We build belt-driven axes for a large maker of packaging lines, which reopens our prices every year.
We need an AC servo motor with a holding brake and an encoder, to drive one axis without gearing.

1. Output: 750 W from a three-phase 200 V amplifier; 2.39 N m continuous at 3,000 rpm, 7.1 N m peak, and up to 5,000 rpm.
2. Duty: rated torque without pause in air of 40 °C, bolted to a 250 mm square aluminium plate.
3. Mounting: 80 mm square flange, pilot 70 h7 and 3 mm high, four M6 screws on a 90 mm circle. Our fitters drive them from the motor's side.
4. Shaft end: 19 h6, reaching 40 mm from the mounting face, with a 6 x 6 x 25 key and an M6 thread in its end.
5. Shaft loads: belt pull of 392 N, 25 mm ahead of the face, and thrust of 147 N either way. Bearings must last 10,000 hours at 3,000 rpm.
6. Brake: holds 2.39 N m with the power off, also when worn; opens on 24 V ±10%. It holds and does not stop the axis.
7. Position: 13 bits a turn, over one RS-485 pair, from 5 V.
8. Room: at most 180 mm behind the face, inside the flange's square. On one side, leads may reach 70 mm from the axis.
9. Mass: at most 4 kg.
10. Protection: IP55, except at the shaft opening, which our belt guard covers.
11. Connection: two flying leads that run forward. Power, earth and brake end in a six-way latching plug of 6.35 mm pitch, the encoder in a six-way IEEE 1394 type.
12. Quantity and price: 30,000 a year at 140 euros, falling 3% a year for three years. Tooling that lowers the unit price is welcome.
13. The maker should be a drives works with machining, grinding, winding, balancing and electronics assembly, and regular suppliers of castings, forgings, sintered parts, sheet metal, extrusions, mouldings, springs, magnets and coatings.

# The design

**Belt pull, and the order along the shaft**

1. *Bearings.* They are centred 6.5 and 89.5 mm behind the face. The belt loads the front one with 392 × 114.5 / 83 = 541 N and the rear one with 149 N. Forward thrust and the rear preload add up to 147 + 60 = 207 N. On a 6004 (9.4 kN) that equals about 690 N, so life is (9.4 / 0.69)³ = 2,500 million turns, or 14,000 h. A thin 6804 would fit more easily, but lasts under 2,000 h.

2. *Fixed and floating ends.* The 6004 is held by a shoulder and circlip on the shaft, and by a shoulder and a screwed retainer in the flange. A 6202 floats at the rear against a wave washer. Its 35 mm outside passes the 38 mm stator bore, so the finished rotor goes in from the front. Both have C3 clearance for their tight seats.

3. *Shaft.* C45, with ground seats. At the circlip's groove, 19 mm across, the belt bends it with 392 × 25.5 = 10 N m, or 15 MPa. Four times that for the notch is still only 60 of the 250 or so that C45 endures.

4. *Brake behind the rear bearing.* Between stator and bearing, its dust would reach the rotor, and the bearing would have to come off to reach it. Behind, it comes away with its own housing. The encoder sits last, behind a lip seal.

**Torque within 180 mm**

5. *Magnets.* A rotor of 37.2 mm in a 38 mm bore leaves a gap of 0.4. Over a 50 mm stack, rated torque asks 2.39 / (2π × 0.019² × 0.05) = 21 kPa of shear. Ferrite would suit the price, but at half that shear the stack doubles and the motor grows from 160 to 210 mm. So the magnets are neodymium. They are straight blocks in two rows 7.5° apart, half the 15° cogging period of 12 slots and 8 poles, which avoids skewed magnets. At 5,000 rpm each 5.2 g magnet pulls outward with about 24 N; glue and a glass band hold it.

6. *Winding.* One coil sits on each tooth. In a closed ring, a 2.5 mm needle passage between coils would cost over a third of their 3.1 mm mean thickness. So each lamination is a chain of twelve teeth, opened for winding and rolled shut. That leaves room for 170 turns of 0.4 wire, 66% copper.

7. *Heat.* At 0.57 N m/A, rated torque takes 4.2 A, or 4.4 A with friction and iron loss. Copper loss is then 3 × 4.4² × 0.75 = 44 W cold, and over a third more when hot. Filled epoxy leads it to the steel. The winding should reach about 116 °C, so wire and resin are class F.

**A body that lets a key past**

8. *Section.* The body is 79.5 mm square with a groove of radius 6.5 in each corner, which clears the M6 heads. The eight lobes beside the grooves carry the motor's own screws.

9. *Frame.* Walls are only 1.75 mm at the grooves. A cast frame 55 mm long would lose 0.96 mm there to 1° of draft, so the frame is an extrusion. In steel it would add 0.3 kg, and iron end pieces would then pass 4 kg; so frame and end pieces are aluminium.

10. *Holding the stack.* It is 0.065 to 0.185 mm tight when cold. At working heat aluminium outgrows steel by about 0.065, so a retaining compound carries the loosest case. At the tightest, the thin walls at the grooves may yield a little; that is to be tested.

11. *Joints.* Spigots centre the sections. Four M4 x 80 screws clamp bracket, ring and frame to the flange, with 11 mm of thread.

**A brake that holds without current**

12. *Principle.* A permanent-magnet brake has no play, but its coil must cancel the magnet within a narrow band of current. With ±10% supply and a warming coil, springs are safer.

13. *Force.* Six springs of 42 N press a phenolic disc between two steel faces: 6 × 42 × 0.4 × 0.024 × 2 = 4.8 N m.

14. *Gap.* Spacers of 8, less armature 3.8 and disc 4, set 0.2 ±0.04 mm. With 0.1 of wear it can grow to 0.34, where springs 5% strong push with 260 N. At 21.6 V and 120 °C a coil of 0.26 wire would pull only 220 N there. In 0.28 wire, 1,380 turns fill the same groove with 16% more ampere-turns, and should pull 1.16² × 220, less a little for the iron, or about 290 N. That coil gives off 2 W more when hot. At roughly 1.2 °C per watt, through housing and frame to the air, the encoder boards gain 2 to 3 °C.

**Position and leads**

15. *Encoder.* 2,048 lines counted four times give 8,192 steps, or 13 bits. The disc's hub slides on the shaft and is set on a 0.5 mm gauge. The base turns 5° each way for phasing.

16. *Leads.* An encoder lead that left straight out would need 39.75 + 10 for its grommet + 24 of bend + 3 = 77 mm. A moulded elbow turns it forward, and it passes over the power lead's hood at 62 mm. A crimped ferrule in the hood takes the power lead's pull. Earth is screwed to bare metal on the frame.

17. *Sealing.* Sealant closes the spigots and gaskets close cover and hood. A 0.3 mm gap surrounds the shaft.

**Making, at 30,000 a year**

- Flange, terminal ring, rear bracket, brake housing, encoder base: die cast A380, with fits turned.
- Stator frame: extruded 6061, sawn and bored; both spigot seats are finished after the stack is in.
- Laminations: M400-50A, punched to size, so the stack's outside needs no turning.
- Cover, hood, dust ring, bobbins: moulded PBT-GF30.
- Brake body: forged mild steel. Armature and fixed plate: stamped and ground. Spacers: cold headed and ground. Disc: pressed and faced.
- Shaft: turned from bar, seats ground. Code hub: turned. Brake hub: sawn from square bar and broached.
- Bearing retainer: stamped and tapped. Gaskets: die cut. Grommets: moulded.
- Bought: bearings, magnets, wire, code disc, emitter, seal, connectors, screws.

**Assembly**

1. Bond the stack, open it, insulate, wind, close and weld it; solder the ring board and pot.
2. Shrink the frame on; face its front and bore both seats true to the stator.
3. Build the rotor with both bearings, and screw the flange to it.
4. Guide the rotor in from the front, against the magnets' pull.
5. Add the terminal ring and solder the phases; add the bracket and the M4 screws; fit the earth lug.
6. Key on the brake hub, slide the brake over it in its housing, and plug it in.
7. Fit base, detector, code disc, dust ring and main board; phase and lock the base.
8. Fit cover, then hood. For service the cover comes off without the lead, and the main board lifts off its pins.

**Check against the brief**

1. Output: to be tested; 7.1 N m is expected at 13.9 A. At 5,000 rpm the back EMF is 0.57 / √3 × 524 = 172 V hot, and more cold, of 200 V; the torque left there must be worked out.
2. Duty: to be tested. The encoder boards should reach about 98 °C, which needs parts of high temperature grade.
3. Mounting: met, flange 80 mm, pilot 70 h7 × 3, four 7 mm holes on 90 mm; the grooves leave over 1 mm round the 10 mm heads.
4. Shaft end: met, 19 h6 × 40, key 6 × 6 × 25, thread M6.
5. Shaft loads: fatigue life met, 14,000 h of 10,000 with thrust at its worst. Grease life isn't shown: with the encoder at 98 °C it may govern, so the grease must be chosen and its hours worked out.
6. Brake: 4.8 N m new. Glazed to a friction of 0.24 and worn by 0.1 mm it holds 2.85, and with springs 5% weak 2.85 × 0.95 = 2.7 N m; to be tested, as is opening at 21.6 V. Springs of 36 N would leave 2.3 N m there, and a held load could drop. Only 0.1 mm of wear is allowed for. The square hub leaves about 1.7° of play while the brake holds.
7. Position: resolution met, 8,192 steps or 13 bits. The lead has cores for 5 V and one RS-485 pair; the boards' circuit has still to be drawn.
8. Room: met, 160 mm long of 180, and 62 mm to the side of 70.
9. Mass: met, about 3.6 kg of 4.
10. Protection: to be tested. The shaft opening has no seal.
11. Connection: met, both leads run forward, to a latching six-way plug of 6.35 mm pitch and a six-way IEEE 1394 plug.
12. Price: not costed; before release it must be, against 140 euros and the yearly 3% cuts. Castings, the extrusion, laminations punched to size, straight magnets and moulded covers serve it.
13. Maker: its trades and suppliers cover the made parts listed above, bar friction discs, cold-headed spacers and die-cut gaskets, which need a source. Balancing isn't in the model yet; the rotor needs a place to add or remove mass.

design.py (build123d, millimetres) builds the pieces and their assembly, and ends with product, the parts list, where each made piece names the folder of its shop programs. Its other words: bodies: what moves as one, the first standing still; joins: how the copies of a body hold; joints: a tree, each at 0 in the pose drawn; after: joints that move first; stops: copies that meet at the end of a range; springs: their two ends; cables: drawn only; order: each copy with the way it comes from, and how far; show: about six seconds of the product at work; stands: false if it is held, hung or bolted down; mounted: what a wall, door or bench holds; carries: the load of its use; yearly: how many are made in a year; spec: the ratings, loads, sizes and flows of such a product; drives: what moves each axis; tolerances: datums, sizes and fits that matter, by piece. Part 1 of 3:

FILE: design.py
"""AC servo motor, 750 W, 200 V, 80 mm flange, with a spring-applied brake and an optical encoder."""

import functools
import math

from build123d import *


# The motor's own frame: z runs back from the mounting face, +x is the side of the leads, +y the side of the label.

# Mounting face: servo flange 80, pilot 70 h7, four M6 on a circle of 90
FLANGE, PLATE_T, PLATE_R = 80, 8, 5
PILOT_D, PILOT_H, PILOT_BORE = 70, 3, 62
BOLT_CIRCLE, BOLT_HOLE = 90, 7
NOSE_D, NOSE_Z, GUTTER_Z, SCALLOP_R = 48, -2.5, 0.5, 4.5  # the raised middle, the floor of the gutter round it, and its scallops at the screws

# Body: a square with a groove in each corner, which leaves eight lobes
BODY, FLAT, GROOVE_R, EDGE_R = 79.5, 51, 6.5, 1.5
FRAME_Z, RING_Z, BRACKET_Z, HOUSING_Z, BACK_Z, LENGTH = 20, 75, 85, 93.5, 137.5, 160
FRAME_L, RING_L, BRACKET_L, HOUSING_L = RING_Z - FRAME_Z, BRACKET_Z - RING_Z, HOUSING_Z - BRACKET_Z, BACK_Z - HOUSING_Z
LOBE_X, LOBE_Y = 21, 35.5  # a screw in a lobe
NOTCH_R, HEAD_SEAT_Z, COVER_SEAT_Z = 5, 89, 152  # notches for the screws' heads
RING_MARK = (6, 3.3, 0.3)  # a shallow recess in the terminal ring, behind the label

# Making
STOCK, DRAFT, CORE_DRAFT, CAST_R = 0.5, 1, 2, 1
LEAD_IN, SLIP = 0.4, 0.02  # chamfer and play of spigots and seats
PITCH = {2: 0.4, 3: 0.5, 4: 0.7, 6: 1}
CLEAR = {2: 2.2, 3: 3.4, 4: 4.5}
SPIGOT_H, RECESS_H = 2, 2.3

# Bearings: bore, outside, width, and the inner ring's shoulder; both of clearance class C3, for their tight seats
FRONT_BEARING, FRONT_BEARING_Z = (20, 42, 12, 27), 0.5  # 6004, fixed
REAR_BEARING, REAR_BEARING_Z = (15, 35, 11, 21.4), 84  # 6202, floating
WAVE_OD, WAVE_ID, WAVE_T, WAVE_H, WAVE_PRESS = 34.6, 29, 0.4, 1.7, 0.2
RETAINER_OD, RETAINER_ID, RETAINER_T, RETAINER_CIRCLE = 61, 37, 3, 55
RETAINER_Z = FRONT_BEARING_Z + FRONT_BEARING[2]
RETAINER_SEAT_D, RETAINER_SEAT_Z = 6, GUTTER_Z + 1  # the heads are sunk, and the screws end flush with the retainer

# Front flange, inside
SHAFT_HOLE, LIP_Z, LIP_RELIEF = 20.6, -1.3, 37
HUB_D, HUB_Z, FLANGE_WEB_Z = 48, RETAINER_Z - 0.25, 3.5  # the retainer nips the outer ring by 0.07 to 0.31
WINDING_ROOM, FLANGE_RIB, BOSS_D = 70.2, 2.5, 6.6
THROUGH_TAP = 13

# Stator: 12 slots, one coil a tooth; 0.57 N m/A hot, 7.1 N m at 13.9 A, 0.75 ohm a phase
SLOTS, SHEET, SHEETS, STACK_Z = 12, 0.5, 100, 22.5
STACK = SHEET * SHEETS
FRAME_BORE, FRAME_STEP, SHRINK, STATOR_BORE = 74, 73, 0.1, 38  # the stack stops on the step
FRAME_RECESS = 74.4  # the shrink fit swells the frame, so this recess and the step are bored after it, true to the stator's bore
STATOR_D = FRAME_BORE + SHRINK
TOOTH, SHOE_AT, YOKE_AT, SLOT_MOUTH, SLOT_R = 5.4, 20, 32.6, 3, 0.6
JOINT_CUT, HINGE, HINGE_HOLE, SEAM_D, SEAM_TURN = 0.02, 0.5, 0.6, 1.6, 135  # the yoke is sheared between the teeth, up to a hinge at the rim
HINGE_HOLES = STATOR_D / 2 - HINGE - HINGE_HOLE / 2
LINER_T, LINER_OUT, LINER_PLAY = 0.13, 2.5, 0.02  # paper round each side of a coil; creepage to the steel is 2.5 or more
BOBBIN_WALL, BOBBIN_PLAY, BOBBIN_DRAFT, BOBBIN_L, SPOKE_H = 0.9, 0.05, 0.5, 4, 1.2
COIL_GAP = LINER_T + BOBBIN_PLAY + BOBBIN_WALL
CHEEK_W, CHEEK_H, CHEEK_RIB_T, CHEEK_RIB_W = (10, 16.2), (4, 6), 1, 5  # the inner and the outer cheek
COIL_BUILD = (1.7, 4.5)  # thickness of the winding at the shoe and at the yoke
PHASE_END_R, STAR_END_R, COIL_END_D, COIL_END_HOLE, CORE_HOLE = 22.6, 31.1, 0.8, 1, 1.3
BOARD_T, STAR_BOARD_OD, STAR_BOARD_ID, STAR_BOARD_Z = 1.6, 68, 41.6, STACK_Z + STACK + CHEEK_H[1]
PHASE_PADS = {"U": (STAR_END_R, -15), "V": (PHASE_END_R, -15), "W": (STAR_END_R, 15)}  # where the cores are soldered

# Rotor: 8 poles in two staggered rows
POLES, STAGGER, CORE_FLATS, CORE_BORE, CORE_PLAY = 8, 7.5, 31, 20, 0.05
TONGUE_W, TONGUE_H, CORE_KEYWAY, CORE_KEY_DEPTH = 3.9, 1.5, 4, 1.6  # a tongue in each sheet's bore keys it to the shaft
MAGNET_W, MAGNET_T, MAGNET_EDGE, BAND_T = 12, 2.9, 1.1, 0.2

# Shaft: end 19 h6 x 40 with a key to DIN 6885 and an M6 centre
SHAFT_D, SHAFT_OUT, SHAFT_TAP = 19, 40, 12
KEY, KEYWAY, KEY_L, KEY_DEPTH, KEY_Z, KEY_TURN = 6, 5.98, 25, 3.5, -25, -90  # a tight keyway, P9
COLLAR_D, NECK_D, BRAKE_SEAT_D, STUB_D = 24, 19, 12, 8
NECK_Z, BRAKE_HUB_Z, STUB_Z, SHAFT_END_Z, CENTRE_D = 75, 95.8, 140, 150, 3
STUB_PLAY, STUB_FLAT, STUB_FLAT_Z, STUB_FLAT_R, SEAL_LEAD_IN = 0.01, 3.5, 145, 2.5, 1.2
RELIEF_W, RELIEF_DEPTH, BEARING_PRESS = 1.5, 0.3, 0.01  # bearing seats between k5 and m5
FRONT_CLIP = dict(groove=19, slot=1.3, t=1.2, lug=4, back=2.6, hole=2, wide=4, gap=3.6)  # DIN 471 20 x 1.2
HUB_CLIP = dict(groove=11.5, slot=1.1, t=1, lug=3.3, back=1.8, hole=1.7, wide=3.4, gap=3.3)  # DIN 471 12 x 1

# Terminal ring and rear bracket
RING_BORE, RING_RECESS, WINDOW_W, WINDOW_Z = 69.6, 72, 14, 79
BRACKET_POCKET, BRACKET_WEB, BRACKET_SPIGOT = 68, 3, 71
REAR_HUB_D, REAR_HUB_Z, REAR_FLOOR, REAR_HOLE = 41, (83.5, 99), REAR_BEARING_Z + REAR_BEARING[2] + WAVE_H, 28.4
GUARD_D, GUARD_L = 4.2, 6.3  # sleeving on the brake's cores

# Brake housing
HOUSING_BORE, HOUSING_WALL, HOUSING_DRAFT, BACK_BORE = 70, 5, 1.5, 22
FIX_X, FIX_Y, FIX_SINK, FIX_SINK_D = 14.5, 35.3, 10, 6  # its own four screws, under the cover
BRAKE_ROOM, CHANNEL_R, CHANNEL_W, EXIT_L, COVER_TAP = 67.8, 37.4, 7.2, 5, 7

# Brake: 6 springs x 42 N x 0.4 x 24 mm x 2 faces = 4.8 N m, and 2.9 N m with a glazed disc (0.24)
# The gap is 0.2 +-0.04. At 120 C and 21.6 V the coil pulls 290 N across 0.34, against 260 N from springs 5% strong, which leaves 0.1 for wear.
BRAKE_D, BRAKE_L, BRAKE_BORE, BRAKE_CIRCLE, BRAKE_TAP = 67, 21.5, 14, 60.4, 6
COIL_GROOVE, COIL_DEPTH, COIL_GROOVE_R = (37, 55), 17.5, 1
BRAKE_LEAD_D, BRAKE_LEAD_AT, BRAKE_LEAD_DEPTH = GUARD_D, 11, 8.5
SPRINGS, SPRING_CIRCLE, SPRING_POCKET, SPRING_DEPTH = 6, 27.4, 6, 13.5
SPRING_D, SPRING_WIRE, SPRING_COILS, SPRING_FREE = 5.5, 0.9, 9, 19.2
BRAKE_GAP, ARMATURE_T, ARMATURE_BORE, FIXED_T, FIXED_BORE = 0.2, 3.8, 20, 2.8, 36
DISC_D, DISC_T, RUBBING_ID, DISC_RELIEF, DISC_BOSS_D, DISC_BOSS_H, DISC_MOUTH = 53, 4, 43, 0.4, 33, 3, 0.8
SPACER_D, SPACER_BORE, GUIDE_PLAY = 6, 3.2, 0.2
SPACER_L = DISC_T + ARMATURE_T + BRAKE_GAP
HUB_FLATS, HUB_R, HUB_L, HUB_PLAY, HUB_CHAMFER = 20, 2, 10, 0.2, 1
HUB_KEY, HUB_KEY_L, HUB_KEY_DEPTH, HUB_KEYWAY = 4, 8, 2.5, 1.8  # DIN 6885
BRAKE_Z = BACK_Z - HOUSING_WALL - BRAKE_L
ARMATURE_Z = BRAKE_Z - BRAKE_GAP - ARMATURE_T
DISC_Z = ARMATURE_Z - DISC_T
FIXED_Z = BRAKE_Z - SPACER_L - FIXED_T

# Encoder: 2048 lines, counted four times for 13 bits
BASE_D, BASE_T, BASE_BORE = 54, 3.5, 15
BASE_CIRCLE, BASE_TURN, BASE_EAR_W, PHASING, WASHER_T = 61.6, 120, 8, 5, 0.5  # slots let the base be turned 5 degrees each way
SEAL_D, SEAL_W = 18, 3  # shaft seal 12 x 18 x 3 between brake and encoder
POCKET_R, POCKET_ARC, POCKET_DEPTH = (10.2, 24.6), (225, 295), 1.6  # under the detector board's copper
HEAD_TURN, TRACK_R = 240, 14.5  # where the light crosses the disc
DETECTOR_T, DETECTOR_R, DETECTOR_ARC, DETECTOR_SCREWS = 1, (10, 24.8), (209, 311), (218, 302)
STACKER_R, STACKER_TURN, STACKER_PINS, STACKER_PITCH = 21, 277, 9, 1.27
STACKER_PIN, STACKER_SOCKET_H, STACKER_MATED = 0.4, 4.4, 3
SENSOR_H, READING_GAP = 1, 0.5  # the hub slides on the shaft, and is set on a gauge of that thickness
CODE_D, CODE_ID, CODE_T = 33, 12, 1
CODE_SPIGOT_L, CODE_COLLAR_D, CODE_COLLAR_L, SET_SCREW_L, SET_SCREW_TURNS = 2, 18, 6, 5, (0, 90)
DUST_H, DUST_WALL, DUST_CIRCLE, DUST_TURN, DUST_BOSS = 11.5, 1.4, 47.4, 80, 5
PEG_D, PEG_HOLE, PEG_H = 1.6, 1.8, 2.4
DUST_PEGS, ARM_W, EMITTER_D, EMITTER_RIM, EMITTER_L = (50, 140), 8, 4.7, 5.4, 6.1
SOCKET_TURN, SOCKET_R, SOCKET_PITCH = 24, 22.5, 1.5
BASE_TOP = BACK_Z + BASE_T
MAIN_Z = BASE_TOP + DUST_H
CODE_Z = BASE_TOP + DETECTOR_T + SENSOR_H + READING_GAP
CODE_HUB_Z, SET_SCREW_Z = CODE_Z + CODE_T - CODE_SPIGOT_L, CODE_SPIGOT_L + CODE_COLLAR_L / 2
ARM_Z = CODE_Z + CODE_T + 1 - BASE_TOP

# Cover, hood and grommets; the nitrile rubber is 50 Shore A, and feet stop its squeeze at about a fifth
COVER_WALL, COVER_GASKET_T, COVER_GAP, COLUMN_D = 2, 1, 0.8, 7.8
COVER_FOOT_D, COVER_FOOT_OUT = 2.8, 2.4
COVER_Z = BACK_Z + COVER_GAP
COVER_H = LENGTH - COVER_Z
OUTLET_Y, OUTLET_Z, OUTLET_END_Z, OUTLET_NECK, OUTLET_H = 10.5, 150.5, 158.5, 11, 10.5
OUTLET_LIP, OUTLET_BORE, OUTLET_NOSE_D, OUTLET_NOSE_L, CRIMP_D, CRIMP_L, CRIMP_AT = 3, 5.6, 9.6, 10, 7.2, 4, -7.5
HOOD_Z, HOOD_ENDS, HOOD_SIDES, HOOD_H, HOOD_WALL = 80, (-17, 22), (-11.5, 21.5), 13.5, 2  # measured from the middle between its screws
HOOD_EARS, HOOD_EAR_D, HOOD_EAR_T, HOOD_GASKET_T, HOOD_GAP, HOOD_TAP = 32, 8, 3, 2.5, 1.9, 5
HOOD_BOSS_D, HOOD_BOSS_H, HOOD_NOTCH = 6.6, 4, 8.4
GROMMET_R, GROMMET_LIP, GROMMET_INNER_T, SQUEEZE = 5, 1.2, 1.5, 0.4
STOP_FLATS, STOP_L, STOP_PLAY, STOP_WALL = 9.5, 5, 0.1, 1.6  # the power lead's ferrule, and its pocket in the hood
STOP_AT = HOOD_ENDS[0] + HOOD_WALL + GROMMET_INNER_T + 0.4 + STOP_WALL
EARTH_Y, EARTH_Z, EARTH_SPOT_D, EARTH_X, LUG_TURN = -15, 69.5, 7, BODY / 2 - 0.2, -48  # a bare spot face on the frame, under the hood
TOOTHED_T, LUG_T, LOCK_WASHER_T = 0.4, 0.8, 1
COUPLING_Y, COUPLING_Z, COUPLING_L, COUPLING_W, COUPLING_H, COUPLING_PITCH = -4.5, 89.5, 15, 8, 5.8, 2  # the brake's connector, under the hood
POWER_D, SIGNAL_D = 7, 6
LABEL_L, LABEL_W, LABEL_T, LABEL_Z = 34, 21, 0.2, 53
TIE_Z, TIE_W, TIE_T, KEY_BAND_Z = 33, 4, 0.6, -27
AXIS_H = FLANGE / 2 + 0.8  # the tie passes under the frame

UP, DOWN = (Align.CENTER, Align.CENTER, Align.MIN), (Align.CENTER, Align.CENTER, Align.MAX)
FORWARD = (Align.MIN, Align.CENTER, Align.CENTER)


def polar(radius, angle):
    return radius * math.cos(math.radians(angle)), radius * math.sin(math.radians(angle))


def circle_of(diameter, count, start=0):
    return [polar(diameter / 2, start + k * 360 / count) for k in range(count)]


def pinwheel(x, y):
    return [(x, y), (-y, x), (-x, -y), (y, -x)]


def lean(height, angle):
    """How far a wall of that height leans at that draft."""
    return height * math.tan(math.radians(angle))


THROUGH_SCREWS, COVER_SCREWS, HOUSING_SCREWS = pinwheel(-LOBE_X, LOBE_Y), pinwheel(LOBE_X, LOBE_Y), pinwheel(FIX_X, FIX_Y)
BOLT_HOLES, RETAINER_SCREWS = circle_of(BOLT_CIRCLE, 4, 45), circle_of(RETAINER_CIRCLE, 3)
SPACER_SCREWS, BRAKE_SCREWS, SPRING_SEATS = circle_of(BRAKE_CIRCLE, 3, 30), circle_of(BRAKE_CIRCLE, 3, 90), circle_of(SPRING_CIRCLE, SPRINGS)
BASE_SCREWS, DUST_SCREWS = circle_of(BASE_CIRCLE, 2, BASE_TURN), circle_of(DUST_CIRCLE, 3, DUST_TURN)
BOARD_SCREWS = [polar(STACKER_R, a) for a in DETECTOR_SCREWS]
DUST_PEG_SPOTS = [polar(DUST_CIRCLE / 2, a) for a in DUST_PEGS]
HOOD_SCREWS = (-HOOD_EARS / 2, HOOD_EARS / 2)
COVER_FEET = pinwheel(LOBE_X + COVER_FOOT_OUT, LOBE_Y + COVER_FOOT_OUT)


# ---- Sketches that several pieces share

def rounded(points, z=0):
    """A flat outline at height z; a third number rounds that corner."""
    with BuildSketch(Plane.XY.offset(z)) as flat:
        Polygon(*[p[:2] for p in points], align=None)
        for x, y, radius in (p for p in points if len(p) == 3):
            fillet(flat.vertices().sort_by_distance((x, y, 0))[0], radius)
    return flat.sketch


def half_section(points):
    """An outline of (radius, z) to be revolved about z."""
    return Plane.XZ * rounded(points)


def drafted(sketch, height, angle):
    """The sketch drawn out along z; it narrows as it goes."""
    with BuildPart() as prism:
        extrude(sketch, amount=height)
        draft(prism.faces() - prism.faces().filter_by(Plane.XY), Plane(sketch.face().center(), z_dir=(0, 0, math.copysign(1, height))), angle)
    return prism.part


def body_corners(size, wall=0.0):
    """The outline of the body, or of the room inside a wall."""
    out, flat, edge = size / 2 - wall, FLAT / 2 - wall, max(EDGE_R - wall, 1)
    quarter = [(out, flat, edge), (flat, flat, GROOVE_R + wall), (flat, out, edge)]
    return [(*pinwheel(x, y)[k], r) for k in range(4) for x, y, r in quarter]


def notch_corners(x, y, radius):
    """A pocket round the screw at x, y that is open to both faces of its lobe."""
    sx, sy = math.copysign(1, x), math.copysign(1, y)
    near_x, near_y, far_x, far_y = x - sx * radius, y - sy * radius, x + sx * 12, y + sy * 12
    return [(near_x, near_y, radius), (far_x, near_y), (far_x, far_y), (near_x, far_y)]


def sector(radii, arc, z=0):
    """Part of a ring, between two radii and two angles."""
    with BuildSketch(Plane.XY.offset(z)) as flat:
        with BuildLine():
            for radius in radii:
                CenterArc((0, 0), radius, arc[0], arc[1] - arc[0])
            for angle in arc:
                Line(polar(radii[0], angle), polar(radii[1], angle))
        make_face()
    return flat.sketch


def drill_depth(size, thread):
    return thread + 3 * PITCH[size]


def tapped_hole(size, thread):
    """A blind tapped hole that runs down from z = 0."""
    core, depth = (size - PITCH[size]) / 2, drill_depth(size, thread)
    with BuildPart() as hole:
        revolve(half_section([(0, 0), (size / 2, 0), (size / 2, -thread), (core, -thread), (core, -depth), (0, -depth - lean(core, 31))]))
    return hole.part


def cored_hole(mouth, depth, draft=CORE_DRAFT):
    """The room that a tapered core pin leaves, down from z = 0."""
    with BuildPart() as hole:
        revolve(half_section([(0, 0), (mouth / 2, 0), (mouth / 2 - lean(depth, draft), -depth, CAST_R), (0, -depth)]))
    return hole.part


def spigot_cut(diameter, root, tip, out=60):
    """What is turned away round a spigot and from the face that it stands on."""
    r, way = diameter / 2, math.copysign(1, tip - root)
    return half_section([(out, root), (r, root), (r, tip - way * LEAD_IN), (r - LEAD_IN, tip), (r - 5, tip), (r - 5, tip + way), (out, tip + way)])


def recess_cut(diameter, face, floor, out=60):
    """What is turned away in a recess and from the face round it."""
    r, way = diameter / 2, math.copysign(1, floor - face)
    return half_section([(out, face), (r + LEAD_IN, face), (r, face + way * LEAD_IN), (r, floor), (0, floor), (0, face - way), (out, face - way)])


def facing_down(points, z):
    return [Location((x, y, z), (180, 0, 0)) for x, y in points]


def facing_up(points, z):
    return [(x, y, z) for x, y in points]


# ---- Housings

@functools.cache
def flange_casting():
    face, back, tip, hub = -STOCK, FRAME_Z + STOCK, FRAME_Z + SPIGOT_H + STOCK, HUB_Z + STOCK
    room, seat = WINDING_ROOM / 2, FRONT_BEARING[1] / 2 - STOCK + 0.1
    with BuildPart() as cast:
        with BuildSketch(Plane.XY.offset(face)):
            RectangleRounded(FLANGE, FLANGE, PLATE_R)
        extrude(amount=PLATE_T - face, taper=DRAFT)
        add(drafted(rounded(body_corners(FLANGE), face), back - face, DRAFT))
        revolve(half_section([(0, -PILOT_H - STOCK), (PILOT_D / 2 + 0.4, -PILOT_H - STOCK), (PILOT_D / 2 + 0.6, face), (0, face)]))
        revolve(half_section([(0, back), (FRAME_STEP / 2 + 0.6, back), (FRAME_STEP / 2 + 0.4, tip), (0, tip)]))
        # gutter between pilot and nose
        revolve(half_section([(0, -PILOT_H - STOCK), (PILOT_BORE / 2, -PILOT_H - STOCK), (PILOT_BORE / 2 - 0.3, GUTTER_Z, 0.4), (NOSE_D / 2 + 0.3, GUTTER_Z, 0.4),
                              (NOSE_D / 2, NOSE_Z - STOCK), (0, NOSE_Z - STOCK)]), mode=Mode.SUBTRACT)
        with BuildSketch(Plane.XY.offset(GUTTER_Z)):  # scallops in the nose
            with Locations(RETAINER_SCREWS):
                Circle(SCALLOP_R)
            Circle(RETAINER_CIRCLE / 2, mode=Mode.INTERSECT)
        extrude(amount=-PILOT_H - STOCK - GUTTER_Z, taper=-4, mode=Mode.SUBTRACT)
        with Locations(facing_up(RETAINER_SCREWS, RETAINER_SEAT_Z)):
            Cone(RETAINER_SEAT_D / 2 + 0.1, RETAINER_SEAT_D / 2, 2, align=DOWN, mode=Mode.SUBTRACT)
        # room for the end windings, round the bearing's hub
        revolve(half_section([(0, tip), (room, tip), (room - lean(tip - FLANGE_WEB_Z, CORE_DRAFT), FLANGE_WEB_Z, 1.5), (HUB_D / 2 + 0.5, FLANGE_WEB_Z, 1.5),
                              (HUB_D / 2, hub), (0, hub)]), mode=Mode.SUBTRACT)
        with BuildSketch(Plane.XY.offset(FLANGE_WEB_Z - 1)):
            with PolarLocations((HUB_D / 2 + room) / 2 - 0.5, 6):
                Rectangle(room - HUB_D / 2 + 1, FLANGE_RIB + 0.7)
        extrude(amount=7, taper=3)
        with BuildSketch(Plane.XY.offset(FLANGE_WEB_Z - 1)):  # bosses for the retainer's screws
            with PolarLocations(RETAINER_CIRCLE / 2 - 2, len(RETAINER_SCREWS)):
                SlotCenterToCenter(4, BOSS_D + 1.2)
        extrude(amount=hub - FLANGE_WEB_Z + 1, taper=3)
        revolve(half_section([(0, hub), (seat, hub), (seat - 0.55, FRONT_BEARING_Z + STOCK, 0.8), (LIP_RELIEF / 2 - STOCK, FRONT_BEARING_Z + STOCK), (LIP_RELIEF / 2 - 0.7, LIP_Z + STOCK, 0.8),
                              (SHAFT_HOLE / 2 - 0.4, LIP_Z + STOCK), (SHAFT_HOLE / 2 - 0.7, NOSE_Z - STOCK), (0, NOSE_Z - STOCK)]), mode=Mode.SUBTRACT)
        with Locations(facing_up(COVER_SCREWS, back)):  # the lobes without a screw are cored out
            add(cored_hole(4.6, 16, 3), mode=Mode.SUBTRACT)
        with Locations(facing_up(THROUGH_SCREWS, back)):  # leads for the drills
            add(cored_hole(3.2, 15.5, 1.5), mode=Mode.SUBTRACT)
        with Locations(facing_up(BOLT_HOLES, face)):
            Cone(BOLT_HOLE / 2 - 0.6, BOLT_HOLE / 2 - 0.3, PLATE_T - face, align=UP, mode=Mode.SUBTRACT)
    return cast.part


def make_front_flange():
    seat = FRONT_BEARING[1] / 2
    with BuildPart() as flange:
        add(flange_casting())
        revolve(spigot_cut(PILOT_D, 0, -PILOT_H), mode=Mode.SUBTRACT)
        revolve(spigot_cut(FRAME_STEP - SLIP, FRAME_Z, FRAME_Z + SPIGOT_H), mode=Mode.SUBTRACT)
        revolve(half_section([(0, HUB_Z + 1), (32, HUB_Z + 1), (32, HUB_Z), (seat + LEAD_IN, HUB_Z), (seat, HUB_Z - LEAD_IN), (seat, FRONT_BEARING_Z), (LIP_RELIEF / 2, FRONT_BEARING_Z),
                              (LIP_RELIEF / 2, LIP_Z), (SHAFT_HOLE / 2, LIP_Z), (SHAFT_HOLE / 2, NOSE_Z), (NOSE_D / 2 + 1, NOSE_Z), (NOSE_D / 2 + 1, NOSE_Z - 1), (0, NOSE_Z - 1)]), mode=Mode.SUBTRACT)
        with Locations(BOLT_HOLES):
            Hole(BOLT_HOLE / 2)
        with Locations(RETAINER_SCREWS):
            Hole(CLEAR[3] / 2)
        with Locations(facing_up(THROUGH_SCREWS, FRAME_Z)):
            add(tapped_hole(4, THROUGH_TAP), mode=Mode.SUBTRACT)
    return flange.part


def make_stator_frame():
    with BuildPart() as frame:
        extrude(rounded(body_corners(BODY)), amount=FRAME_L)
        with Locations((0, 0, FRAME_L)):
            CounterBoreHole(FRAME_STEP / 2, FRAME_BORE / 2, RING_Z - STACK_Z)
            Hole(FRAME_RECESS / 2, RECESS_H)
        ends = frame.edges().group_by(Axis.Z)
        chamfer([e for e in (ends[0] + ends[-1]).filter_by(GeomType.CIRCLE) if e.radius > FRAME_STEP / 2 - 1], LEAD_IN)
        with Locations(THROUGH_SCREWS + COVER_SCREWS):  # extruded with the section
            Hole(CLEAR[4] / 2)
        with Locations(Plane.YZ.offset(BODY / 2)):  # for the earth screw
            with Locations((EARTH_Y, EARTH_Z - FRAME_Z)):
                CounterBoreHole(3 / 2, EARTH_SPOT_D / 2, BODY / 2 - EARTH_X, 10)
    return frame.part


@functools.cache
def ring_casting():
    face, back, tip = -STOCK, RING_L + STOCK, -SPIGOT_H - STOCK
    with BuildPart() as cast:
        add(drafted(rounded(body_corners(BODY), face), back - face, DRAFT))
        revolve(half_section([(0, tip), (FRAME_RECESS / 2 + 0.4, tip), (FRAME_RECESS / 2 + 0.6, face), (0, face)]))
        revolve(half_section([(0, tip), (RING_BORE / 2, tip), (RING_BORE / 2 + lean(back - tip, CORE_DRAFT), back), (0, back)]), mode=Mode.SUBTRACT)
        # window for the power lead's cores
        sill, flare = WINDOW_Z - RING_Z, lean(back - WINDOW_Z + RING_Z, 4)
        extrude(Plane.YZ.offset(RING_BORE / 2 - 3) * rounded([(-WINDOW_W / 2, sill, 1.5), (WINDOW_W / 2, sill, 1.5), (WINDOW_W / 2 + flare, back), (-WINDOW_W / 2 - flare, back)]),
                amount=10, mode=Mode.SUBTRACT)
        wide, long, deep = RING_MARK
        floor = BODY / 2 - lean(back - face, DRAFT) - deep
        add(drafted(rounded([(-wide / 2, floor), (wide / 2, floor), (wide / 2, BODY), (-wide / 2, BODY)], back), -long - STOCK, CORE_DRAFT), mode=Mode.SUBTRACT)
        with Locations(facing_up(THROUGH_SCREWS + COVER_SCREWS, face)):
            Cone(CLEAR[4] / 2, CLEAR[4] / 2 + lean(back - face, CORE_DRAFT), back - face, align=UP, mode=Mode.SUBTRACT)
    return cast.part


def make_terminal_ring():
    with BuildPart() as ring:
        add(ring_casting())
        revolve(spigot_cut(FRAME_RECESS - SLIP, 0, -SPIGOT_H), mode=Mode.SUBTRACT)
        revolve(recess_cut(RING_RECESS, RING_L, RING_L - RECESS_H), mode=Mode.SUBTRACT)
        with Locations(Plane.YZ.offset(BODY / 2)):
            with Locations([(y, HOOD_Z - RING_Z) for y in HOOD_SCREWS]):  # blind, so that no water follows the screws in
                add(tapped_hole(3, HOOD_TAP), mode=Mode.SUBTRACT)
    return ring.part


@functools.cache
def bracket_casting():
    face, back, web = -STOCK, BRACKET_L + STOCK, BRACKET_L - BRACKET_WEB
    front_tip, rear_tip = -SPIGOT_H - STOCK, BRACKET_L + SPIGOT_H + STOCK
    hub, hub_front, hub_back, floor = REAR_HUB_D / 2, REAR_HUB_Z[0] - BRACKET_Z - STOCK, REAR_HUB_Z[1] - BRACKET_Z, REAR_FLOOR - BRACKET_Z - STOCK
    pocket, seat = BRACKET_POCKET / 2, REAR_BEARING[1] / 2 - STOCK + 0.1
    with BuildPart() as cast:
        add(drafted(rounded(body_corners(BODY), face), back - face, DRAFT))
        revolve(half_section([(0, front_tip), (RING_RECESS / 2 + 0.4, front_tip), (RING_RECESS / 2 + 0.6, face), (0, face)]))
        revolve(half_section([(0, back), (BRACKET_SPIGOT / 2 + 0.6, back), (BRACKET_SPIGOT / 2 + 0.4, rear_tip), (0, rear_tip)]))
        revolve(half_section([(0, rear_tip), (pocket - 0.5, rear_tip), (pocket - 0.8, BRACKET_L, CAST_R), (0, BRACKET_L)]), mode=Mode.SUBTRACT)
        revolve(half_section([(0, front_tip), (pocket, front_tip), (pocket - 0.5, web, 1.5), (0, web)]), mode=Mode.SUBTRACT)
        # hub of the rear bearing
        revolve(half_section([(seat, hub_front), (hub - 0.4, hub_front), (hub, web, CAST_R), (hub + 2, web), (hub + 2, BRACKET_L), (hub, BRACKET_L, CAST_R), (hub - 0.3, hub_back, CAST_R),
                              (0, hub_back), (0, hub_front)]))
        revolve(half_section([(0, hub_front), (seat, hub_front), (seat - 0.55, floor, 0.8), (REAR_HOLE / 2 + 0.2, floor), (REAR_HOLE / 2 - 0.1, hub_back), (0, hub_back)]), mode=Mode.SUBTRACT)
        for x, y in THROUGH_SCREWS:
            add(drafted(rounded(notch_corners(x, y, NOTCH_R + 0.1), back), HEAD_SEAT_Z - BRACKET_Z - back, 4), mode=Mode.SUBTRACT)
        with Locations(facing_up(THROUGH_SCREWS, face)):
            Cone(CLEAR[4] / 2, CLEAR[4] / 2 + 0.3, HEAD_SEAT_Z - BRACKET_Z - face, align=UP, mode=Mode.SUBTRACT)
        with Locations(facing_up(COVER_SCREWS, face)):
            Cone(2, 2 + lean(back - face, CORE_DRAFT), back - face, align=UP, mode=Mode.SUBTRACT)
        # the phase cores pass a gap in the front spigot
        extrude(Plane.YZ.offset(pocket - 3) * rounded([(-WINDOW_W / 2, face), (WINDOW_W / 2, face), (WINDOW_W / 2 + 0.3, front_tip), (-WINDOW_W / 2 - 0.3, front_tip)]), amount=8, mode=Mode.SUBTRACT)
    return cast.part


def make_rear_bracket():
    seat, mouth, floor = REAR_BEARING[1] / 2, REAR_HUB_Z[0] - BRACKET_Z, REAR_FLOOR - BRACKET_Z
    with BuildPart() as bracket:
        add(bracket_casting())
        revolve(spigot_cut(RING_RECESS - SLIP, 0, -SPIGOT_H), mode=Mode.SUBTRACT)
        revolve(spigot_cut(BRACKET_SPIGOT - SLIP, BRACKET_L, BRACKET_L + SPIGOT_H), mode=Mode.SUBTRACT)
        revolve(recess_cut(2 * seat, mouth, floor, out=REAR_HUB_D / 2 + 1), mode=Mode.SUBTRACT)
        with Locations(HOUSING_SCREWS):
            Hole(3 / 2)
    return bracket.part


def exit_notch():
    """The notch in the housing's front edge that the brake's cores leave by, in y and z."""
    half = CHANNEL_W / 2 - 0.6
    return rounded([(-half - 0.4, -STOCK), (half + 0.4, -STOCK), (half, EXIT_L, 1.5), (-half, EXIT_L, 1.5)])


@functools.cache
def housing_casting():
    face, back, floor, bore = -STOCK, HOUSING_L + STOCK, HOUSING_L - HOUSING_WALL - STOCK, HOUSING_BORE / 2
    with BuildPart() as cast:
        add(drafted(rounded([(min(x, BODY / 2), y, r) for x, y, r in body_corners(FLANGE)], face), back - face, 0.75))  # flush with the bracket under the hood
        revolve(half_section([(0, face), (bore, face), (bore - lean(floor - face, HOUSING_DRAFT), floor, CAST_R), (BACK_BORE / 2 - 0.4, floor), (BACK_BORE / 2 - 0.75, back), (0, back)]), mode=Mode.SUBTRACT)
        # channel for the brake's cores
        half = CHANNEL_W / 2
        add(drafted(rounded([(bore - 5, -half), (CHANNEL_R, -half, 2), (CHANNEL_R, half, 2), (bore - 5, half)], face), floor - face - 2, HOUSING_DRAFT), mode=Mode.SUBTRACT)
        extrude(Plane.YZ.offset(bore) * exit_notch(), amount=6, mode=Mode.SUBTRACT)
        # the lobes are cored out from both ends
        with Locations(facing_up(pinwheel(1 - LOBE_X, LOBE_Y - 1), back) + facing_down(THROUGH_SCREWS, face)):
            add(cored_hole(5.4, 20.5, HOUSING_DRAFT), mode=Mode.SUBTRACT)
        with BuildSketch(Plane.XY.offset(face)):
            with PolarLocations(math.hypot(LOBE_X, LOBE_Y) - 5, 4, math.degrees(math.atan2(LOBE_Y, LOBE_X))):
                SlotCenterToCenter(10, 5.2)
        extrude(amount=33.5, taper=DRAFT, mode=Mode.SUBTRACT)
        with Locations(facing_up(HOUSING_SCREWS, back)):
            add(cored_hole(FIX_SINK_D - STOCK, FIX_SINK), mode=Mode.SUBTRACT)
    return cast.part


def make_brake_housing():
    floor, bore = HOUSING_L - HOUSING_WALL, BACK_BORE / 2
    with BuildPart() as housing:
        add(housing_casting())
        revolve(recess_cut(BRACKET_SPIGOT, 0, RECESS_H), mode=Mode.SUBTRACT)
        revolve(half_section([(0, floor - 3), (BRAKE_ROOM / 2, floor - 3), (BRAKE_ROOM / 2, floor), (bore + LEAD_IN, floor), (bore, floor + LEAD_IN), (bore, HOUSING_L - LEAD_IN),
                              (bore + LEAD_IN, HOUSING_L), (60, HOUSING_L), (60, HOUSING_L + 1), (0, HOUSING_L + 1)]), mode=Mode.SUBTRACT)
        with Locations(facing_up(HOUSING_SCREWS, HOUSING_L)):
            CounterBoreHole(CLEAR[3] / 2, FIX_SINK_D / 2, FIX_SINK)
        with Locations(BRAKE_SCREWS):
            Hole(CLEAR[3] / 2)
        with Locations(BASE_SCREWS):
            Hole(3 / 2)
        with Locations(facing_up(COVER_SCREWS, HOUSING_L)):
            add(tapped_hole(3, COVER_TAP), mode=Mode.SUBTRACT)
    return housing.part


def make_bearing_retainer():
    with BuildPart() as retainer:
        with BuildSketch():
            Circle(RETAINER_OD / 2)
            Circle(RETAINER_ID / 2, mode=Mode.SUBTRACT)
        extrude(amount=RETAINER_T)
        with Locations(RETAINER_SCREWS):
            Hole(3 / 2)
    return retainer.part


# ---- Stator

def turned(point, angle):
    x, y, *rest = point
    c, s = polar(1, angle)
    return (x * c - y * s, x * s + y * c, *rest)


def slot_outline():
    """The slot that lies on +x, from one side of its mouth round to the other."""
    half = 180 / SLOTS
    mouth = lean(SHOE_AT, half) - SLOT_MOUTH / 2 / math.cos(math.radians(half))
    wall = [(STATOR_BORE / 2 - 2, -SLOT_MOUTH / 2), *[turned(p, -half) for p in [(SHOE_AT, mouth), (SHOE_AT, TOOTH / 2, SLOT_R), (YOKE_AT, TOOTH / 2, SLOT_R)]]]
    return [*wall, (YOKE_AT / math.cos(math.radians(half)), 0, SLOT_R), *[(x, -y, *r) for x, y, *r in reversed(wall)]]


def make_stator_lamination():  # a chain of twelve teeth: the stack is opened out straight for winding, then rolled shut and welded in the groove at its seam
    with BuildPart() as lamination:
        with BuildSketch():
            Circle(STATOR_D / 2)
            Circle(STATOR_BORE / 2, mode=Mode.SUBTRACT)
            with PolarLocations(0, SLOTS, 180 / SLOTS):
                add(rounded(slot_outline()), mode=Mode.SUBTRACT)
            with PolarLocations(HINGE_HOLES, SLOTS, 180 / SLOTS):
                Circle(HINGE_HOLE / 2, mode=Mode.SUBTRACT)
                Rectangle(HINGE_HOLES - YOKE_AT, JOINT_CUT, align=(Align.MAX, Align.CENTER), mode=Mode.SUBTRACT)
            with Locations(polar(STATOR_D / 2, SEAM_TURN)):
                Circle(SEAM_D / 2, mode=Mode.SUBTRACT)
        extrude(amount=SHEET)
    return lamination.part


def half_slot(inset):
    """The room for one side of the coil on +x, that far inside the steel and the middle of its slot."""
    shoe, yoke, side, half = SHOE_AT + inset, YOKE_AT - inset, TOOTH / 2 + inset, 180 / SLOTS
    middle = (LINER_PLAY + inset) / math.cos(math.radians(half))
    return rounded([(shoe, side, SLOT_R - inset), (yoke, side, SLOT_R - inset), (yoke, lean(yoke, half) - middle, 0.3 - inset), (shoe, lean(shoe, half) - middle, 0.3 - inset)])


def make_slot_liner():  # its two flaps are folded over the wound coil, lap each other, and part the phases; drawn as a closed sleeve
    with BuildPart() as liner:
        extrude(half_slot(0) - half_slot(LINER_T), amount=STACK / 2 + LINER_OUT, both=True)
        with Locations((SHOE_AT, 0, STACK / 2), Location((SHOE_AT, 0, -STACK / 2), (180, 0, 0))):  # cut back where the bobbins bridge the tooth
            Box(YOKE_AT, TOOTH + 2 * SLOT_R, LINER_OUT, align=(Align.MIN, Align.CENTER, Align.MIN), mode=Mode.SUBTRACT)
    return liner.part


def make_bobbin_half():  # caps one end of a tooth; its two skirts go into the slot liners
    shoe, yoke, side = SHOE_AT + COIL_GAP, YOKE_AT - COIL_GAP, TOOTH / 2 + COIL_GAP
    (inner, outer), wall = (wide / 2 for wide in CHEEK_W), BOBBIN_WALL
    coil_side = [(shoe - wall, inner), (shoe, inner), (shoe, side), (yoke, side), (yoke, outer), (yoke + wall, outer)]
    with BuildPart() as bobbin:
        add(drafted(rounded([(shoe - wall, side - wall, SLOT_R), (yoke + wall, side - wall, SLOT_R), *coil_side[::-1]]), -BOBBIN_L, BOBBIN_DRAFT))
        mirror(about=Plane.XZ)
        add(drafted(rounded([(x, -y) for x, y in coil_side] + coil_side[::-1]), SPOKE_H, BOBBIN_DRAFT))
        for x, way, wide, high in zip((shoe, yoke), (-1, 1), CHEEK_W, CHEEK_H):  # cheeks, each with a rib behind it
            with BuildSketch():
                with Locations((x + way * wall / 2, 0)):
                    Rectangle(wall, wide)
                with Locations((x + way * (wall + CHEEK_RIB_T / 2), 0)):
                    Rectangle(CHEEK_RIB_T, CHEEK_RIB_W)
            extrude(amount=high, taper=BOBBIN_DRAFT)
    return bobbin.part


def make_stator_coil():  # 170 turns of 0.4 wire in layers, as one body with its two tinned ends
    shoe, yoke, wide, long, (thin, thick) = SHOE_AT + COIL_GAP, YOKE_AT - COIL_GAP, TOOTH + 2 * COIL_GAP, STACK + 2 * SPOKE_H, COIL_BUILD
    with BuildPart() as coil:
        for radius, build in ((shoe, thin), (yoke, thick)):
            with BuildSketch(Plane.YZ.offset(radius)):
                RectangleRounded(wide + 2 * build, long + 2 * build, build + 0.5)
        loft(ruled=True)
        with BuildSketch(Plane.YZ):
            Rectangle(wide, long)
        extrude(amount=YOKE_AT, mode=Mode.SUBTRACT)
        with Locations([(r, 0, long / 2 + 1) for r in (PHASE_END_R, STAR_END_R)]):
            Cylinder(COIL_END_D / 2, CHEEK_H[1] - SPOKE_H + BOARD_T, align=UP)
    return coil.part


def make_stator_potting():  # filled epoxy of 0.8 W/(m K), cast under vacuum round a mandrel; it leads the coils' heat to the steel
    liner, bobbin = make_slot_liner(), Pos(0, 0, STACK / 2) * make_bobbin_half()
    tooth = [make_stator_coil(), liner, bobbin, Rot(180, 0, 0) * liner, Rot(180, 0, 0) * bobbin]
    with BuildPart() as potting:
        with BuildSketch():  # it ends on the outer cheeks, whose ribs stay free and clock the mould
            RegularPolygon(YOKE_AT, SLOTS, major_radius=False, rotation=180 / SLOTS)
            Circle(STATOR_BORE / 2, mode=Mode.SUBTRACT)
        extrude(amount=STACK / 2 + CHEEK_H[1], both=True)
        with BuildSketch():  # the stack
            Circle(STATOR_D / 2)
            with PolarLocations(0, SLOTS, 180 / SLOTS):
                add(rounded(slot_outline()), mode=Mode.SUBTRACT)
        extrude(amount=STACK / 2, both=True, mode=Mode.SUBTRACT)
        with PolarLocations(0, SLOTS):
            for part in tooth:
                add(part, mode=Mode.SUBTRACT)
    return potting.part


def make_connection_board():  # joins the coils in star
    with BuildPart() as board:
        with BuildSketch():
            Circle(STAR_BOARD_OD / 2)
            Circle(STAR_BOARD_ID / 2, mode=Mode.SUBTRACT)
            with Locations(circle_of(2 * PHASE_END_R, SLOTS) + circle_of(2 * STAR_END_R, SLOTS)):
                Circle(COIL_END_HOLE / 2, mode=Mode.SUBTRACT)
            with Locations([polar(*pad) for pad in PHASE_PADS.values()]):
                Circle(CORE_HOLE / 2, mode=Mode.SUBTRACT)
        extrude(amount=BOARD_T)
    return board.part


# ---- Rotor

def shaft_steps():
    """Diameter, start and end of each step, from the output end back."""
    ends = [(SHAFT_D, NOSE_Z), (FRONT_BEARING[0] + BEARING_PRESS, RETAINER_Z), (COLLAR_D, STACK_Z), (CORE_BORE - CORE_PLAY, NECK_Z), (NECK_D, REAR_BEARING_Z),
            (REAR_BEARING[0] + BEARING_PRESS, BRAKE_HUB_Z), (BRAKE_SEAT_D - SLIP, STUB_Z), (STUB_D - STUB_PLAY, SHAFT_END_Z)]
    return [(d, start, end) for (d, end), start in zip(ends, [-SHAFT_OUT] + [z for _, z in ends])]


def shaft_grooves():
    """Diameter, start and width of the circlips' grooves and the grinding reliefs."""
    return [(FRONT_CLIP["groove"], FRONT_BEARING_Z - FRONT_CLIP["slot"], FRONT_CLIP["slot"]), (FRONT_BEARING[0] - 2 * RELIEF_DEPTH, RETAINER_Z - RELIEF_W, RELIEF_W),
            (REAR_BEARING[0] - 2 * RELIEF_DEPTH, REAR_BEARING_Z, RELIEF_W), (HUB_CLIP["groove"], BRAKE_HUB_Z + HUB_L, HUB_CLIP["slot"])]


def shaft_outline():
    """Radius and z along the shaft; the free edge of each step is chamfered, and cones lead front bearing, laminations and seal on."""
    points = []
    for d, start, end in shaft_steps():
        r = d / 2
        if start == NOSE_Z:
            points += [(r, start + 0.6), (r, end)]
        elif end < STACK_Z:
            points += [(r - LEAD_IN, start), (r, start + LEAD_IN), (r, end)]
        elif end == STACK_Z:
            points += [(r - LEAD_IN, start), (r, start + LEAD_IN), (r, end - LEAD_IN), (r - LEAD_IN, end)]
        elif end == NECK_Z:
            points += [(r, start), (r, end - 2)]
        elif end == STUB_Z:
            points += [(r, start), (r, end - SEAL_LEAD_IN), (r - LEAD_IN, end)]
        else:
            points += [(r, start), (r, end - LEAD_IN), (r - LEAD_IN, end)]
    return points


def shaft_keyways():
    """Width, length, middle and floor of the keyways for output, laminations and brake hub."""
    return [(KEYWAY, KEY_L, KEY_Z, SHAFT_D / 2 - KEY_DEPTH),
            (CORE_KEYWAY, REAR_BEARING_Z - STACK_Z + CORE_KEYWAY, (STACK_Z + REAR_BEARING_Z) / 2, CORE_BORE / 2 - CORE_KEY_DEPTH),
            (HUB_KEY, HUB_KEY_L, BRAKE_HUB_Z + HUB_L / 2, BRAKE_SEAT_D / 2 - HUB_KEY_DEPTH)]


def make_shaft():
    with BuildPart() as shaft:
        revolve(half_section([(0, -SHAFT_OUT), *shaft_outline(), (0, SHAFT_END_Z)]))
        for d, start, width in shaft_grooves():
            revolve(half_section([(d / 2, start), (d / 2 + 1, start), (d / 2 + 1, start + width), (d / 2, start + width)]), mode=Mode.SUBTRACT)
        for width, length, z, floor in shaft_keyways():
            with BuildSketch(Plane.YZ.offset(floor)):
                with Locations((0, z)):
                    SlotOverall(length, width, rotation=90)
            extrude(amount=width, mode=Mode.SUBTRACT)
        with Locations(facing_down([(0, 0)], -SHAFT_OUT)):
            add(tapped_hole(6, SHAFT_TAP), mode=Mode.SUBTRACT)
            Cone(0, 3.5, 3.5 / lean(1, 30), align=DOWN, mode=Mode.SUBTRACT)
        with BuildSketch(Plane.YZ):  # a flat clocks the code hub to the magnets
            with Locations((STUB_FLAT, STUB_FLAT_Z - STUB_FLAT_R)):
                RectangleRounded(STUB_D, 2 * STUB_D, STUB_FLAT_R, align=(Align.MIN, Align.MIN))
        extrude(amount=STUB_D / 2, both=True, mode=Mode.SUBTRACT)
        with Locations((0, 0, SHAFT_END_Z)):
            Cone(0, CENTRE_D / 2, CENTRE_D / 2 / lean(1, 30), align=DOWN, mode=Mode.SUBTRACT)
    return shaft.part


def core_corners():
    return [(*p, 0.5) for p in circle_of(CORE_FLATS / math.cos(math.pi / POLES), POLES, 180 / POLES)]


def core_bore():
    """The tongue stands half the stagger off a pole, so that a stack turned over makes the second row."""
    with BuildSketch() as bore:
        Circle(CORE_BORE / 2)
        with Locations(Location(polar(CORE_BORE / 2, STAGGER / 2), STAGGER / 2)):
            RectangleRounded(2 * TONGUE_H, TONGUE_W, 0.3, mode=Mode.SUBTRACT)
    return bore.sketch


def make_rotor_lamination():
    with BuildPart() as lamination:
        extrude(rounded(core_corners()) - core_bore(), amount=SHEET)
    return lamination.part


def make_magnet():  # crowned, against cogging
    flat, half = CORE_FLATS / 2, MAGNET_W / 2
    with BuildPart() as magnet:
        with BuildSketch():
            with BuildLine():
                Polyline((flat + MAGNET_EDGE, half), (flat, half), (flat, -half), (flat + MAGNET_EDGE, -half))
                ThreePointArc((flat + MAGNET_EDGE, -half), (flat + MAGNET_T, 0), (flat + MAGNET_EDGE, half))
            make_face()
        extrude(amount=STACK / 2)
    return magnet.part


def tube(outer, inner, length):
    with BuildPart() as part:
        with BuildSketch():
            Circle(outer / 2)
            Circle(inner / 2, mode=Mode.SUBTRACT)
        extrude(amount=length)
    return part.part


def make_magnet_band():
    return tube(CORE_FLATS + 2 * (MAGNET_T + BAND_T), CORE_FLATS + 2 * MAGNET_T, STACK)


# ---- Brake

def coil_groove(start=0.0):
    """The section of the groove for the brake's coil, from z = start to its floor."""
    inner, outer = COIL_GROOVE[0] / 2, COIL_GROOVE[1] / 2
    return [(inner, start), (outer, start), (outer, COIL_DEPTH, COIL_GROOVE_R), (inner, COIL_DEPTH, COIL_GROOVE_R)]


def lead_hole():
    """The hole in the brake's rim that its two cores leave by."""
    with BuildPart() as hole:
        with BuildSketch(Plane.YZ.offset(BRAKE_D / 2)):
            with Locations((0, BRAKE_LEAD_AT)):
                Circle(BRAKE_LEAD_D / 2)
        extrude(amount=-BRAKE_LEAD_DEPTH)
    return hole.part


def make_brake_body():
    r, pilot, bore = BRAKE_D / 2, (BACK_BORE - SLIP) / 2, BRAKE_BORE / 2
    with BuildPart() as body:
        revolve(half_section([(bore, 0), (r - LEAD_IN, 0), (r, LEAD_IN), (r, BRAKE_L - LEAD_IN), (r - LEAD_IN, BRAKE_L), (pilot, BRAKE_L), (pilot, BRAKE_L + SPIGOT_H - LEAD_IN),
                              (pilot - LEAD_IN, BRAKE_L + SPIGOT_H), (bore, BRAKE_L + SPIGOT_H)]))
        revolve(half_section(coil_groove()), mode=Mode.SUBTRACT)
        with Locations(SPRING_SEATS):
            Hole(SPRING_POCKET / 2, SPRING_DEPTH)
        with Locations(facing_down(SPACER_SCREWS, 0) + facing_up(BRAKE_SCREWS, BRAKE_L)):
            add(tapped_hole(3, BRAKE_TAP), mode=Mode.SUBTRACT)
        add(lead_hole(), mode=Mode.SUBTRACT)
    return body.part


def brake_winding():
    inner, outer, top, floor = COIL_GROOVE[0] / 2 + 0.4, COIL_GROOVE[1] / 2 - 0.4, 1, COIL_DEPTH - 0.4
    return [(inner, top), (outer, top), (outer, floor, 0.6), (inner, floor, 0.6)]


def make_brake_coil():  # 1380 turns of 0.28 self-bonding wire, 56 ohm, as one body
    with BuildPart() as coil:
        revolve(half_section(brake_winding()))
    return coil.part


def make_brake_potting():
    with BuildPart() as potting:
        revolve(half_section(coil_groove(0.4)))
        revolve(half_section(brake_winding()), mode=Mode.SUBTRACT)
        add(lead_hole(), mode=Mode.SUBTRACT)
    return potting.part


def make_brake_spring():
    return tube(SPRING_D, SPRING_D - 2 * SPRING_WIRE, SPRING_DEPTH + BRAKE_GAP)


def make_armature():  # its three notches slide on the spacers
    with BuildPart() as armature:
        with BuildSketch() as flat:
            Circle(BRAKE_D / 2)
            with PolarLocations(BRAKE_CIRCLE / 2 + 4, 3, 30):
                SlotCenterToCenter(8, SPACER_D + GUIDE_PLAY, mode=Mode.SUBTRACT)
            Circle(ARMATURE_BORE / 2, mode=Mode.SUBTRACT)
        extrude(amount=ARMATURE_T)
    return armature.part


def make_fixed_plate():
    with BuildPart() as plate:
        with BuildSketch():
            Circle(BRAKE_D / 2)
            Circle(FIXED_BORE / 2, mode=Mode.SUBTRACT)
        extrude(amount=FIXED_T)
        with Locations(SPACER_SCREWS):
            Hole(CLEAR[3] / 2)
    return plate.part


def make_brake_spacer():
    return tube(SPACER_D, SPACER_BORE, SPACER_L)

def disc_moulding(skin=0.0):
    """The friction disc, with that much stock on both rubbing faces; z = 0 is the front one."""
    rim, rub, boss, square = DISC_D / 2, RUBBING_ID / 2, DISC_BOSS_D / 2, HUB_FLATS + HUB_PLAY
    front, back, web, ramp = -skin, DISC_T + skin, DISC_RELIEF, DISC_RELIEF + skin
    with BuildPart() as disc:
        revolve(half_section([(0, -DISC_BOSS_H), (boss, -DISC_BOSS_H), (boss + lean(DISC_BOSS_H + web, DRAFT), web, 0.8), (rub - web, web), (rub - web + ramp, front),
                              (rim - lean(DISC_T + skin, DRAFT), front), (rim + lean(skin, DRAFT), back), (rub - web + ramp, back), (rub - web, DISC_T - web), (0, DISC_T - web)]))
        with BuildSketch(Plane.XY.offset(DISC_T - web)):
            RectangleRounded(square, square, HUB_R)
        extrude(amount=web - DISC_T - DISC_BOSS_H, taper=-0.5, mode=Mode.SUBTRACT)
        mouth = disc.faces().sort_by(Axis.Z)[0].inner_wires()[0]
        chamfer(mouth.edges(), DISC_MOUTH)
    return disc.part


def make_friction_disc():  # one piece of friction compound, rated 0.4 or more on steel; its boss reaches along the hub
    return disc_moulding()


def make_brake_hub():
    with BuildPart() as hub:
        with BuildSketch():
            RectangleRounded(HUB_FLATS, HUB_FLATS, HUB_R)
        extrude(amount=HUB_L)
        chamfer(hub.edges().group_by(Axis.Z)[-1], HUB_CHAMFER)  # with the disc's mouth it catches 1.8 off centre
        Hole(BRAKE_SEAT_D / 2)
        chamfer([e for e in hub.edges().filter_by(GeomType.CIRCLE) if e.radius > HUB_R + 1], LEAD_IN)
        Box(BRAKE_SEAT_D / 2 + HUB_KEYWAY, HUB_KEY, HUB_L, align=(Align.MIN, Align.CENTER, Align.MIN), mode=Mode.SUBTRACT)
    return hub.part


def make_brake_socket():  # lies on z = 0, mouth toward +x
    with BuildPart() as socket:
        Box(COUPLING_L, COUPLING_W, COUPLING_H, align=UP)
        with Locations((COUPLING_L / 2 - 6, 0, COUPLING_H / 2)):
            Box(6, COUPLING_W - 1.9, COUPLING_H - 1.9, align=FORWARD, mode=Mode.SUBTRACT)
            with Locations((0, 0, COUPLING_H / 2 - 0.75)):
                Box(6, 2.1, 0.6, align=FORWARD, mode=Mode.SUBTRACT)
    return socket.part


def make_brake_plug():
    with BuildPart() as plug:
        with Locations((COUPLING_L / 2 - 6, 0, COUPLING_H / 2)):
            Box(8, COUPLING_W - 2, COUPLING_H - 2, align=FORWARD)
            with Locations((0, 0, COUPLING_H / 2 - 0.8)):  # key
                Box(8, 2, 0.6, align=FORWARD)
    return plug.part


# ---- Encoder

def stacker_pins():
    return [turned((STACKER_R, (k - (STACKER_PINS - 1) / 2) * STACKER_PITCH), STACKER_TURN) for k in range(STACKER_PINS)]


def emitter_leads():
    return [turned((TRACK_R, side * 1.27), HEAD_TURN) for side in (-1, 1)]


def base_ear(width):
    """The outline of an ear or of its slot, which follows the screws' circle."""
    with BuildSketch() as ear:
        with BuildLine(mode=Mode.PRIVATE) as middle:
            CenterArc((0, 0), BASE_CIRCLE / 2, -PHASING, 2 * PHASING)
        SlotArc(middle.wire(), width)
    return ear.sketch


@functools.cache
def base_casting():
    face, top, tip, r = -STOCK, BASE_T + STOCK, -SPIGOT_H - STOCK, BASE_D / 2
    seat, floor = SEAL_D / 2 - STOCK, SEAL_W - SPIGOT_H - STOCK
    with BuildPart() as cast:
        with BuildSketch(Plane.XY.offset(face)):
            Circle(r)
            with PolarLocations(0, 2, BASE_TURN):
                add(base_ear(BASE_EAR_W))
                add(sector((r - 1, BASE_CIRCLE / 2), (-PHASING - 7, PHASING + 7)))
        extrude(amount=top - face, taper=3)
        revolve(half_section([(0, tip), (BACK_BORE / 2 + 0.4, tip), (BACK_BORE / 2 + 0.6, face), (0, face)]))
        revolve(half_section([(0, tip), (seat + 0.1, tip), (seat - 0.1, floor), (BASE_BORE / 2, floor), (BASE_BORE / 2 + 0.25, top), (0, top)]), mode=Mode.SUBTRACT)
        with BuildSketch(Plane.XY.offset(face)):
            with PolarLocations(0, 2, BASE_TURN):
                add(base_ear(CLEAR[3]))
        extrude(amount=top - face, taper=-CORE_DRAFT, mode=Mode.SUBTRACT)
        extrude(sector(POCKET_R, POCKET_ARC, top), amount=-POCKET_DEPTH - STOCK, taper=5, mode=Mode.SUBTRACT)
        fillet(cast.edges().filter_by_position(Axis.Z, BASE_T - POCKET_DEPTH - 0.01, BASE_T - POCKET_DEPTH + 0.01).filter_by(Plane.XY), 0.5)
    return cast.part


def make_encoder_base():
    with BuildPart() as base:
        add(base_casting())
        revolve(spigot_cut(BACK_BORE - SLIP, 0, -SPIGOT_H), mode=Mode.SUBTRACT)
        revolve(recess_cut(SEAL_D, -SPIGOT_H, SEAL_W - SPIGOT_H, out=BACK_BORE / 2), mode=Mode.SUBTRACT)
        split(bisect_by=Plane.XY.offset(BASE_T), keep=Keep.BOTTOM)
        with Locations(DUST_SCREWS + BOARD_SCREWS):
            Hole(2 / 2)
        with Locations(DUST_PEG_SPOTS):
            Hole(PEG_HOLE / 2)
    return base.part


def make_shaft_seal():  # keeps the brake's dust out of the encoder; its lip looks toward the brake
    rim, lip = (SEAL_D + 0.2) / 2, (BRAKE_SEAT_D - SQUEEZE) / 2
    with BuildPart() as seal:
        revolve(half_section([(rim, 0), (rim, SEAL_W - 0.3), (rim - 0.3, SEAL_W), (lip + 0.8, SEAL_W), (lip, 0.8), (lip + 0.5, 0.3), (lip + 1.4, SEAL_W - 0.9), (rim - 0.9, SEAL_W - 0.9), (rim - 0.9, 0)]))
    return seal.part


def make_detector_board():
    with BuildPart() as board:
        with BuildSketch():
            add(sector(DETECTOR_R, DETECTOR_ARC))
            with Locations(BOARD_SCREWS):
                Circle(CLEAR[2] / 2, mode=Mode.SUBTRACT)
            with Locations(stacker_pins()):
                Circle(0.65 / 2, mode=Mode.SUBTRACT)
        extrude(amount=DETECTOR_T)
    return board.part


def make_main_board():
    with BuildPart() as board:
        with BuildSketch():
            Circle(BASE_D / 2)
            with Locations(DUST_SCREWS):
                Circle(CLEAR[2] / 2, mode=Mode.SUBTRACT)
            with Locations(stacker_pins()):
                Circle(0.65 / 2, mode=Mode.SUBTRACT)
            with Locations(emitter_leads()):
                Circle(0.7 / 2, mode=Mode.SUBTRACT)
        extrude(amount=BOARD_T)
    return board.part


def code_hub_outline():
    """Radius and z of the hub's outside, from its front end."""
    r, rim, top = (CODE_ID - 0.1) / 2, CODE_COLLAR_D / 2, CODE_SPIGOT_L + CODE_COLLAR_L
    return [(r - LEAD_IN, 0), (r, LEAD_IN), (r, CODE_SPIGOT_L), (rim, CODE_SPIGOT_L), (rim, top - LEAD_IN), (rim - LEAD_IN, top)]


def make_code_hub():  # two set screws hold it where the gauge puts it; the one on +x meets the shaft's flat
    outside, bore = code_hub_outline(), STUB_D / 2
    with BuildPart() as hub:
        revolve(half_section([*outside, (bore, outside[-1][1]), (bore, LEAD_IN), (bore + LEAD_IN, 0)]))
        for turn in SET_SCREW_TURNS:
            with Locations(Plane((*polar(CODE_COLLAR_D / 2, turn), SET_SCREW_Z), z_dir=(*polar(1, turn), 0))):
                Hole(3 / 2, CODE_COLLAR_D / 2 - 2)
    return hub.part


def make_code_disc():  # bonded with its track centred on the hub's bore within 0.01, and its index toward the first set screw
    return tube(CODE_D, CODE_ID, CODE_T)
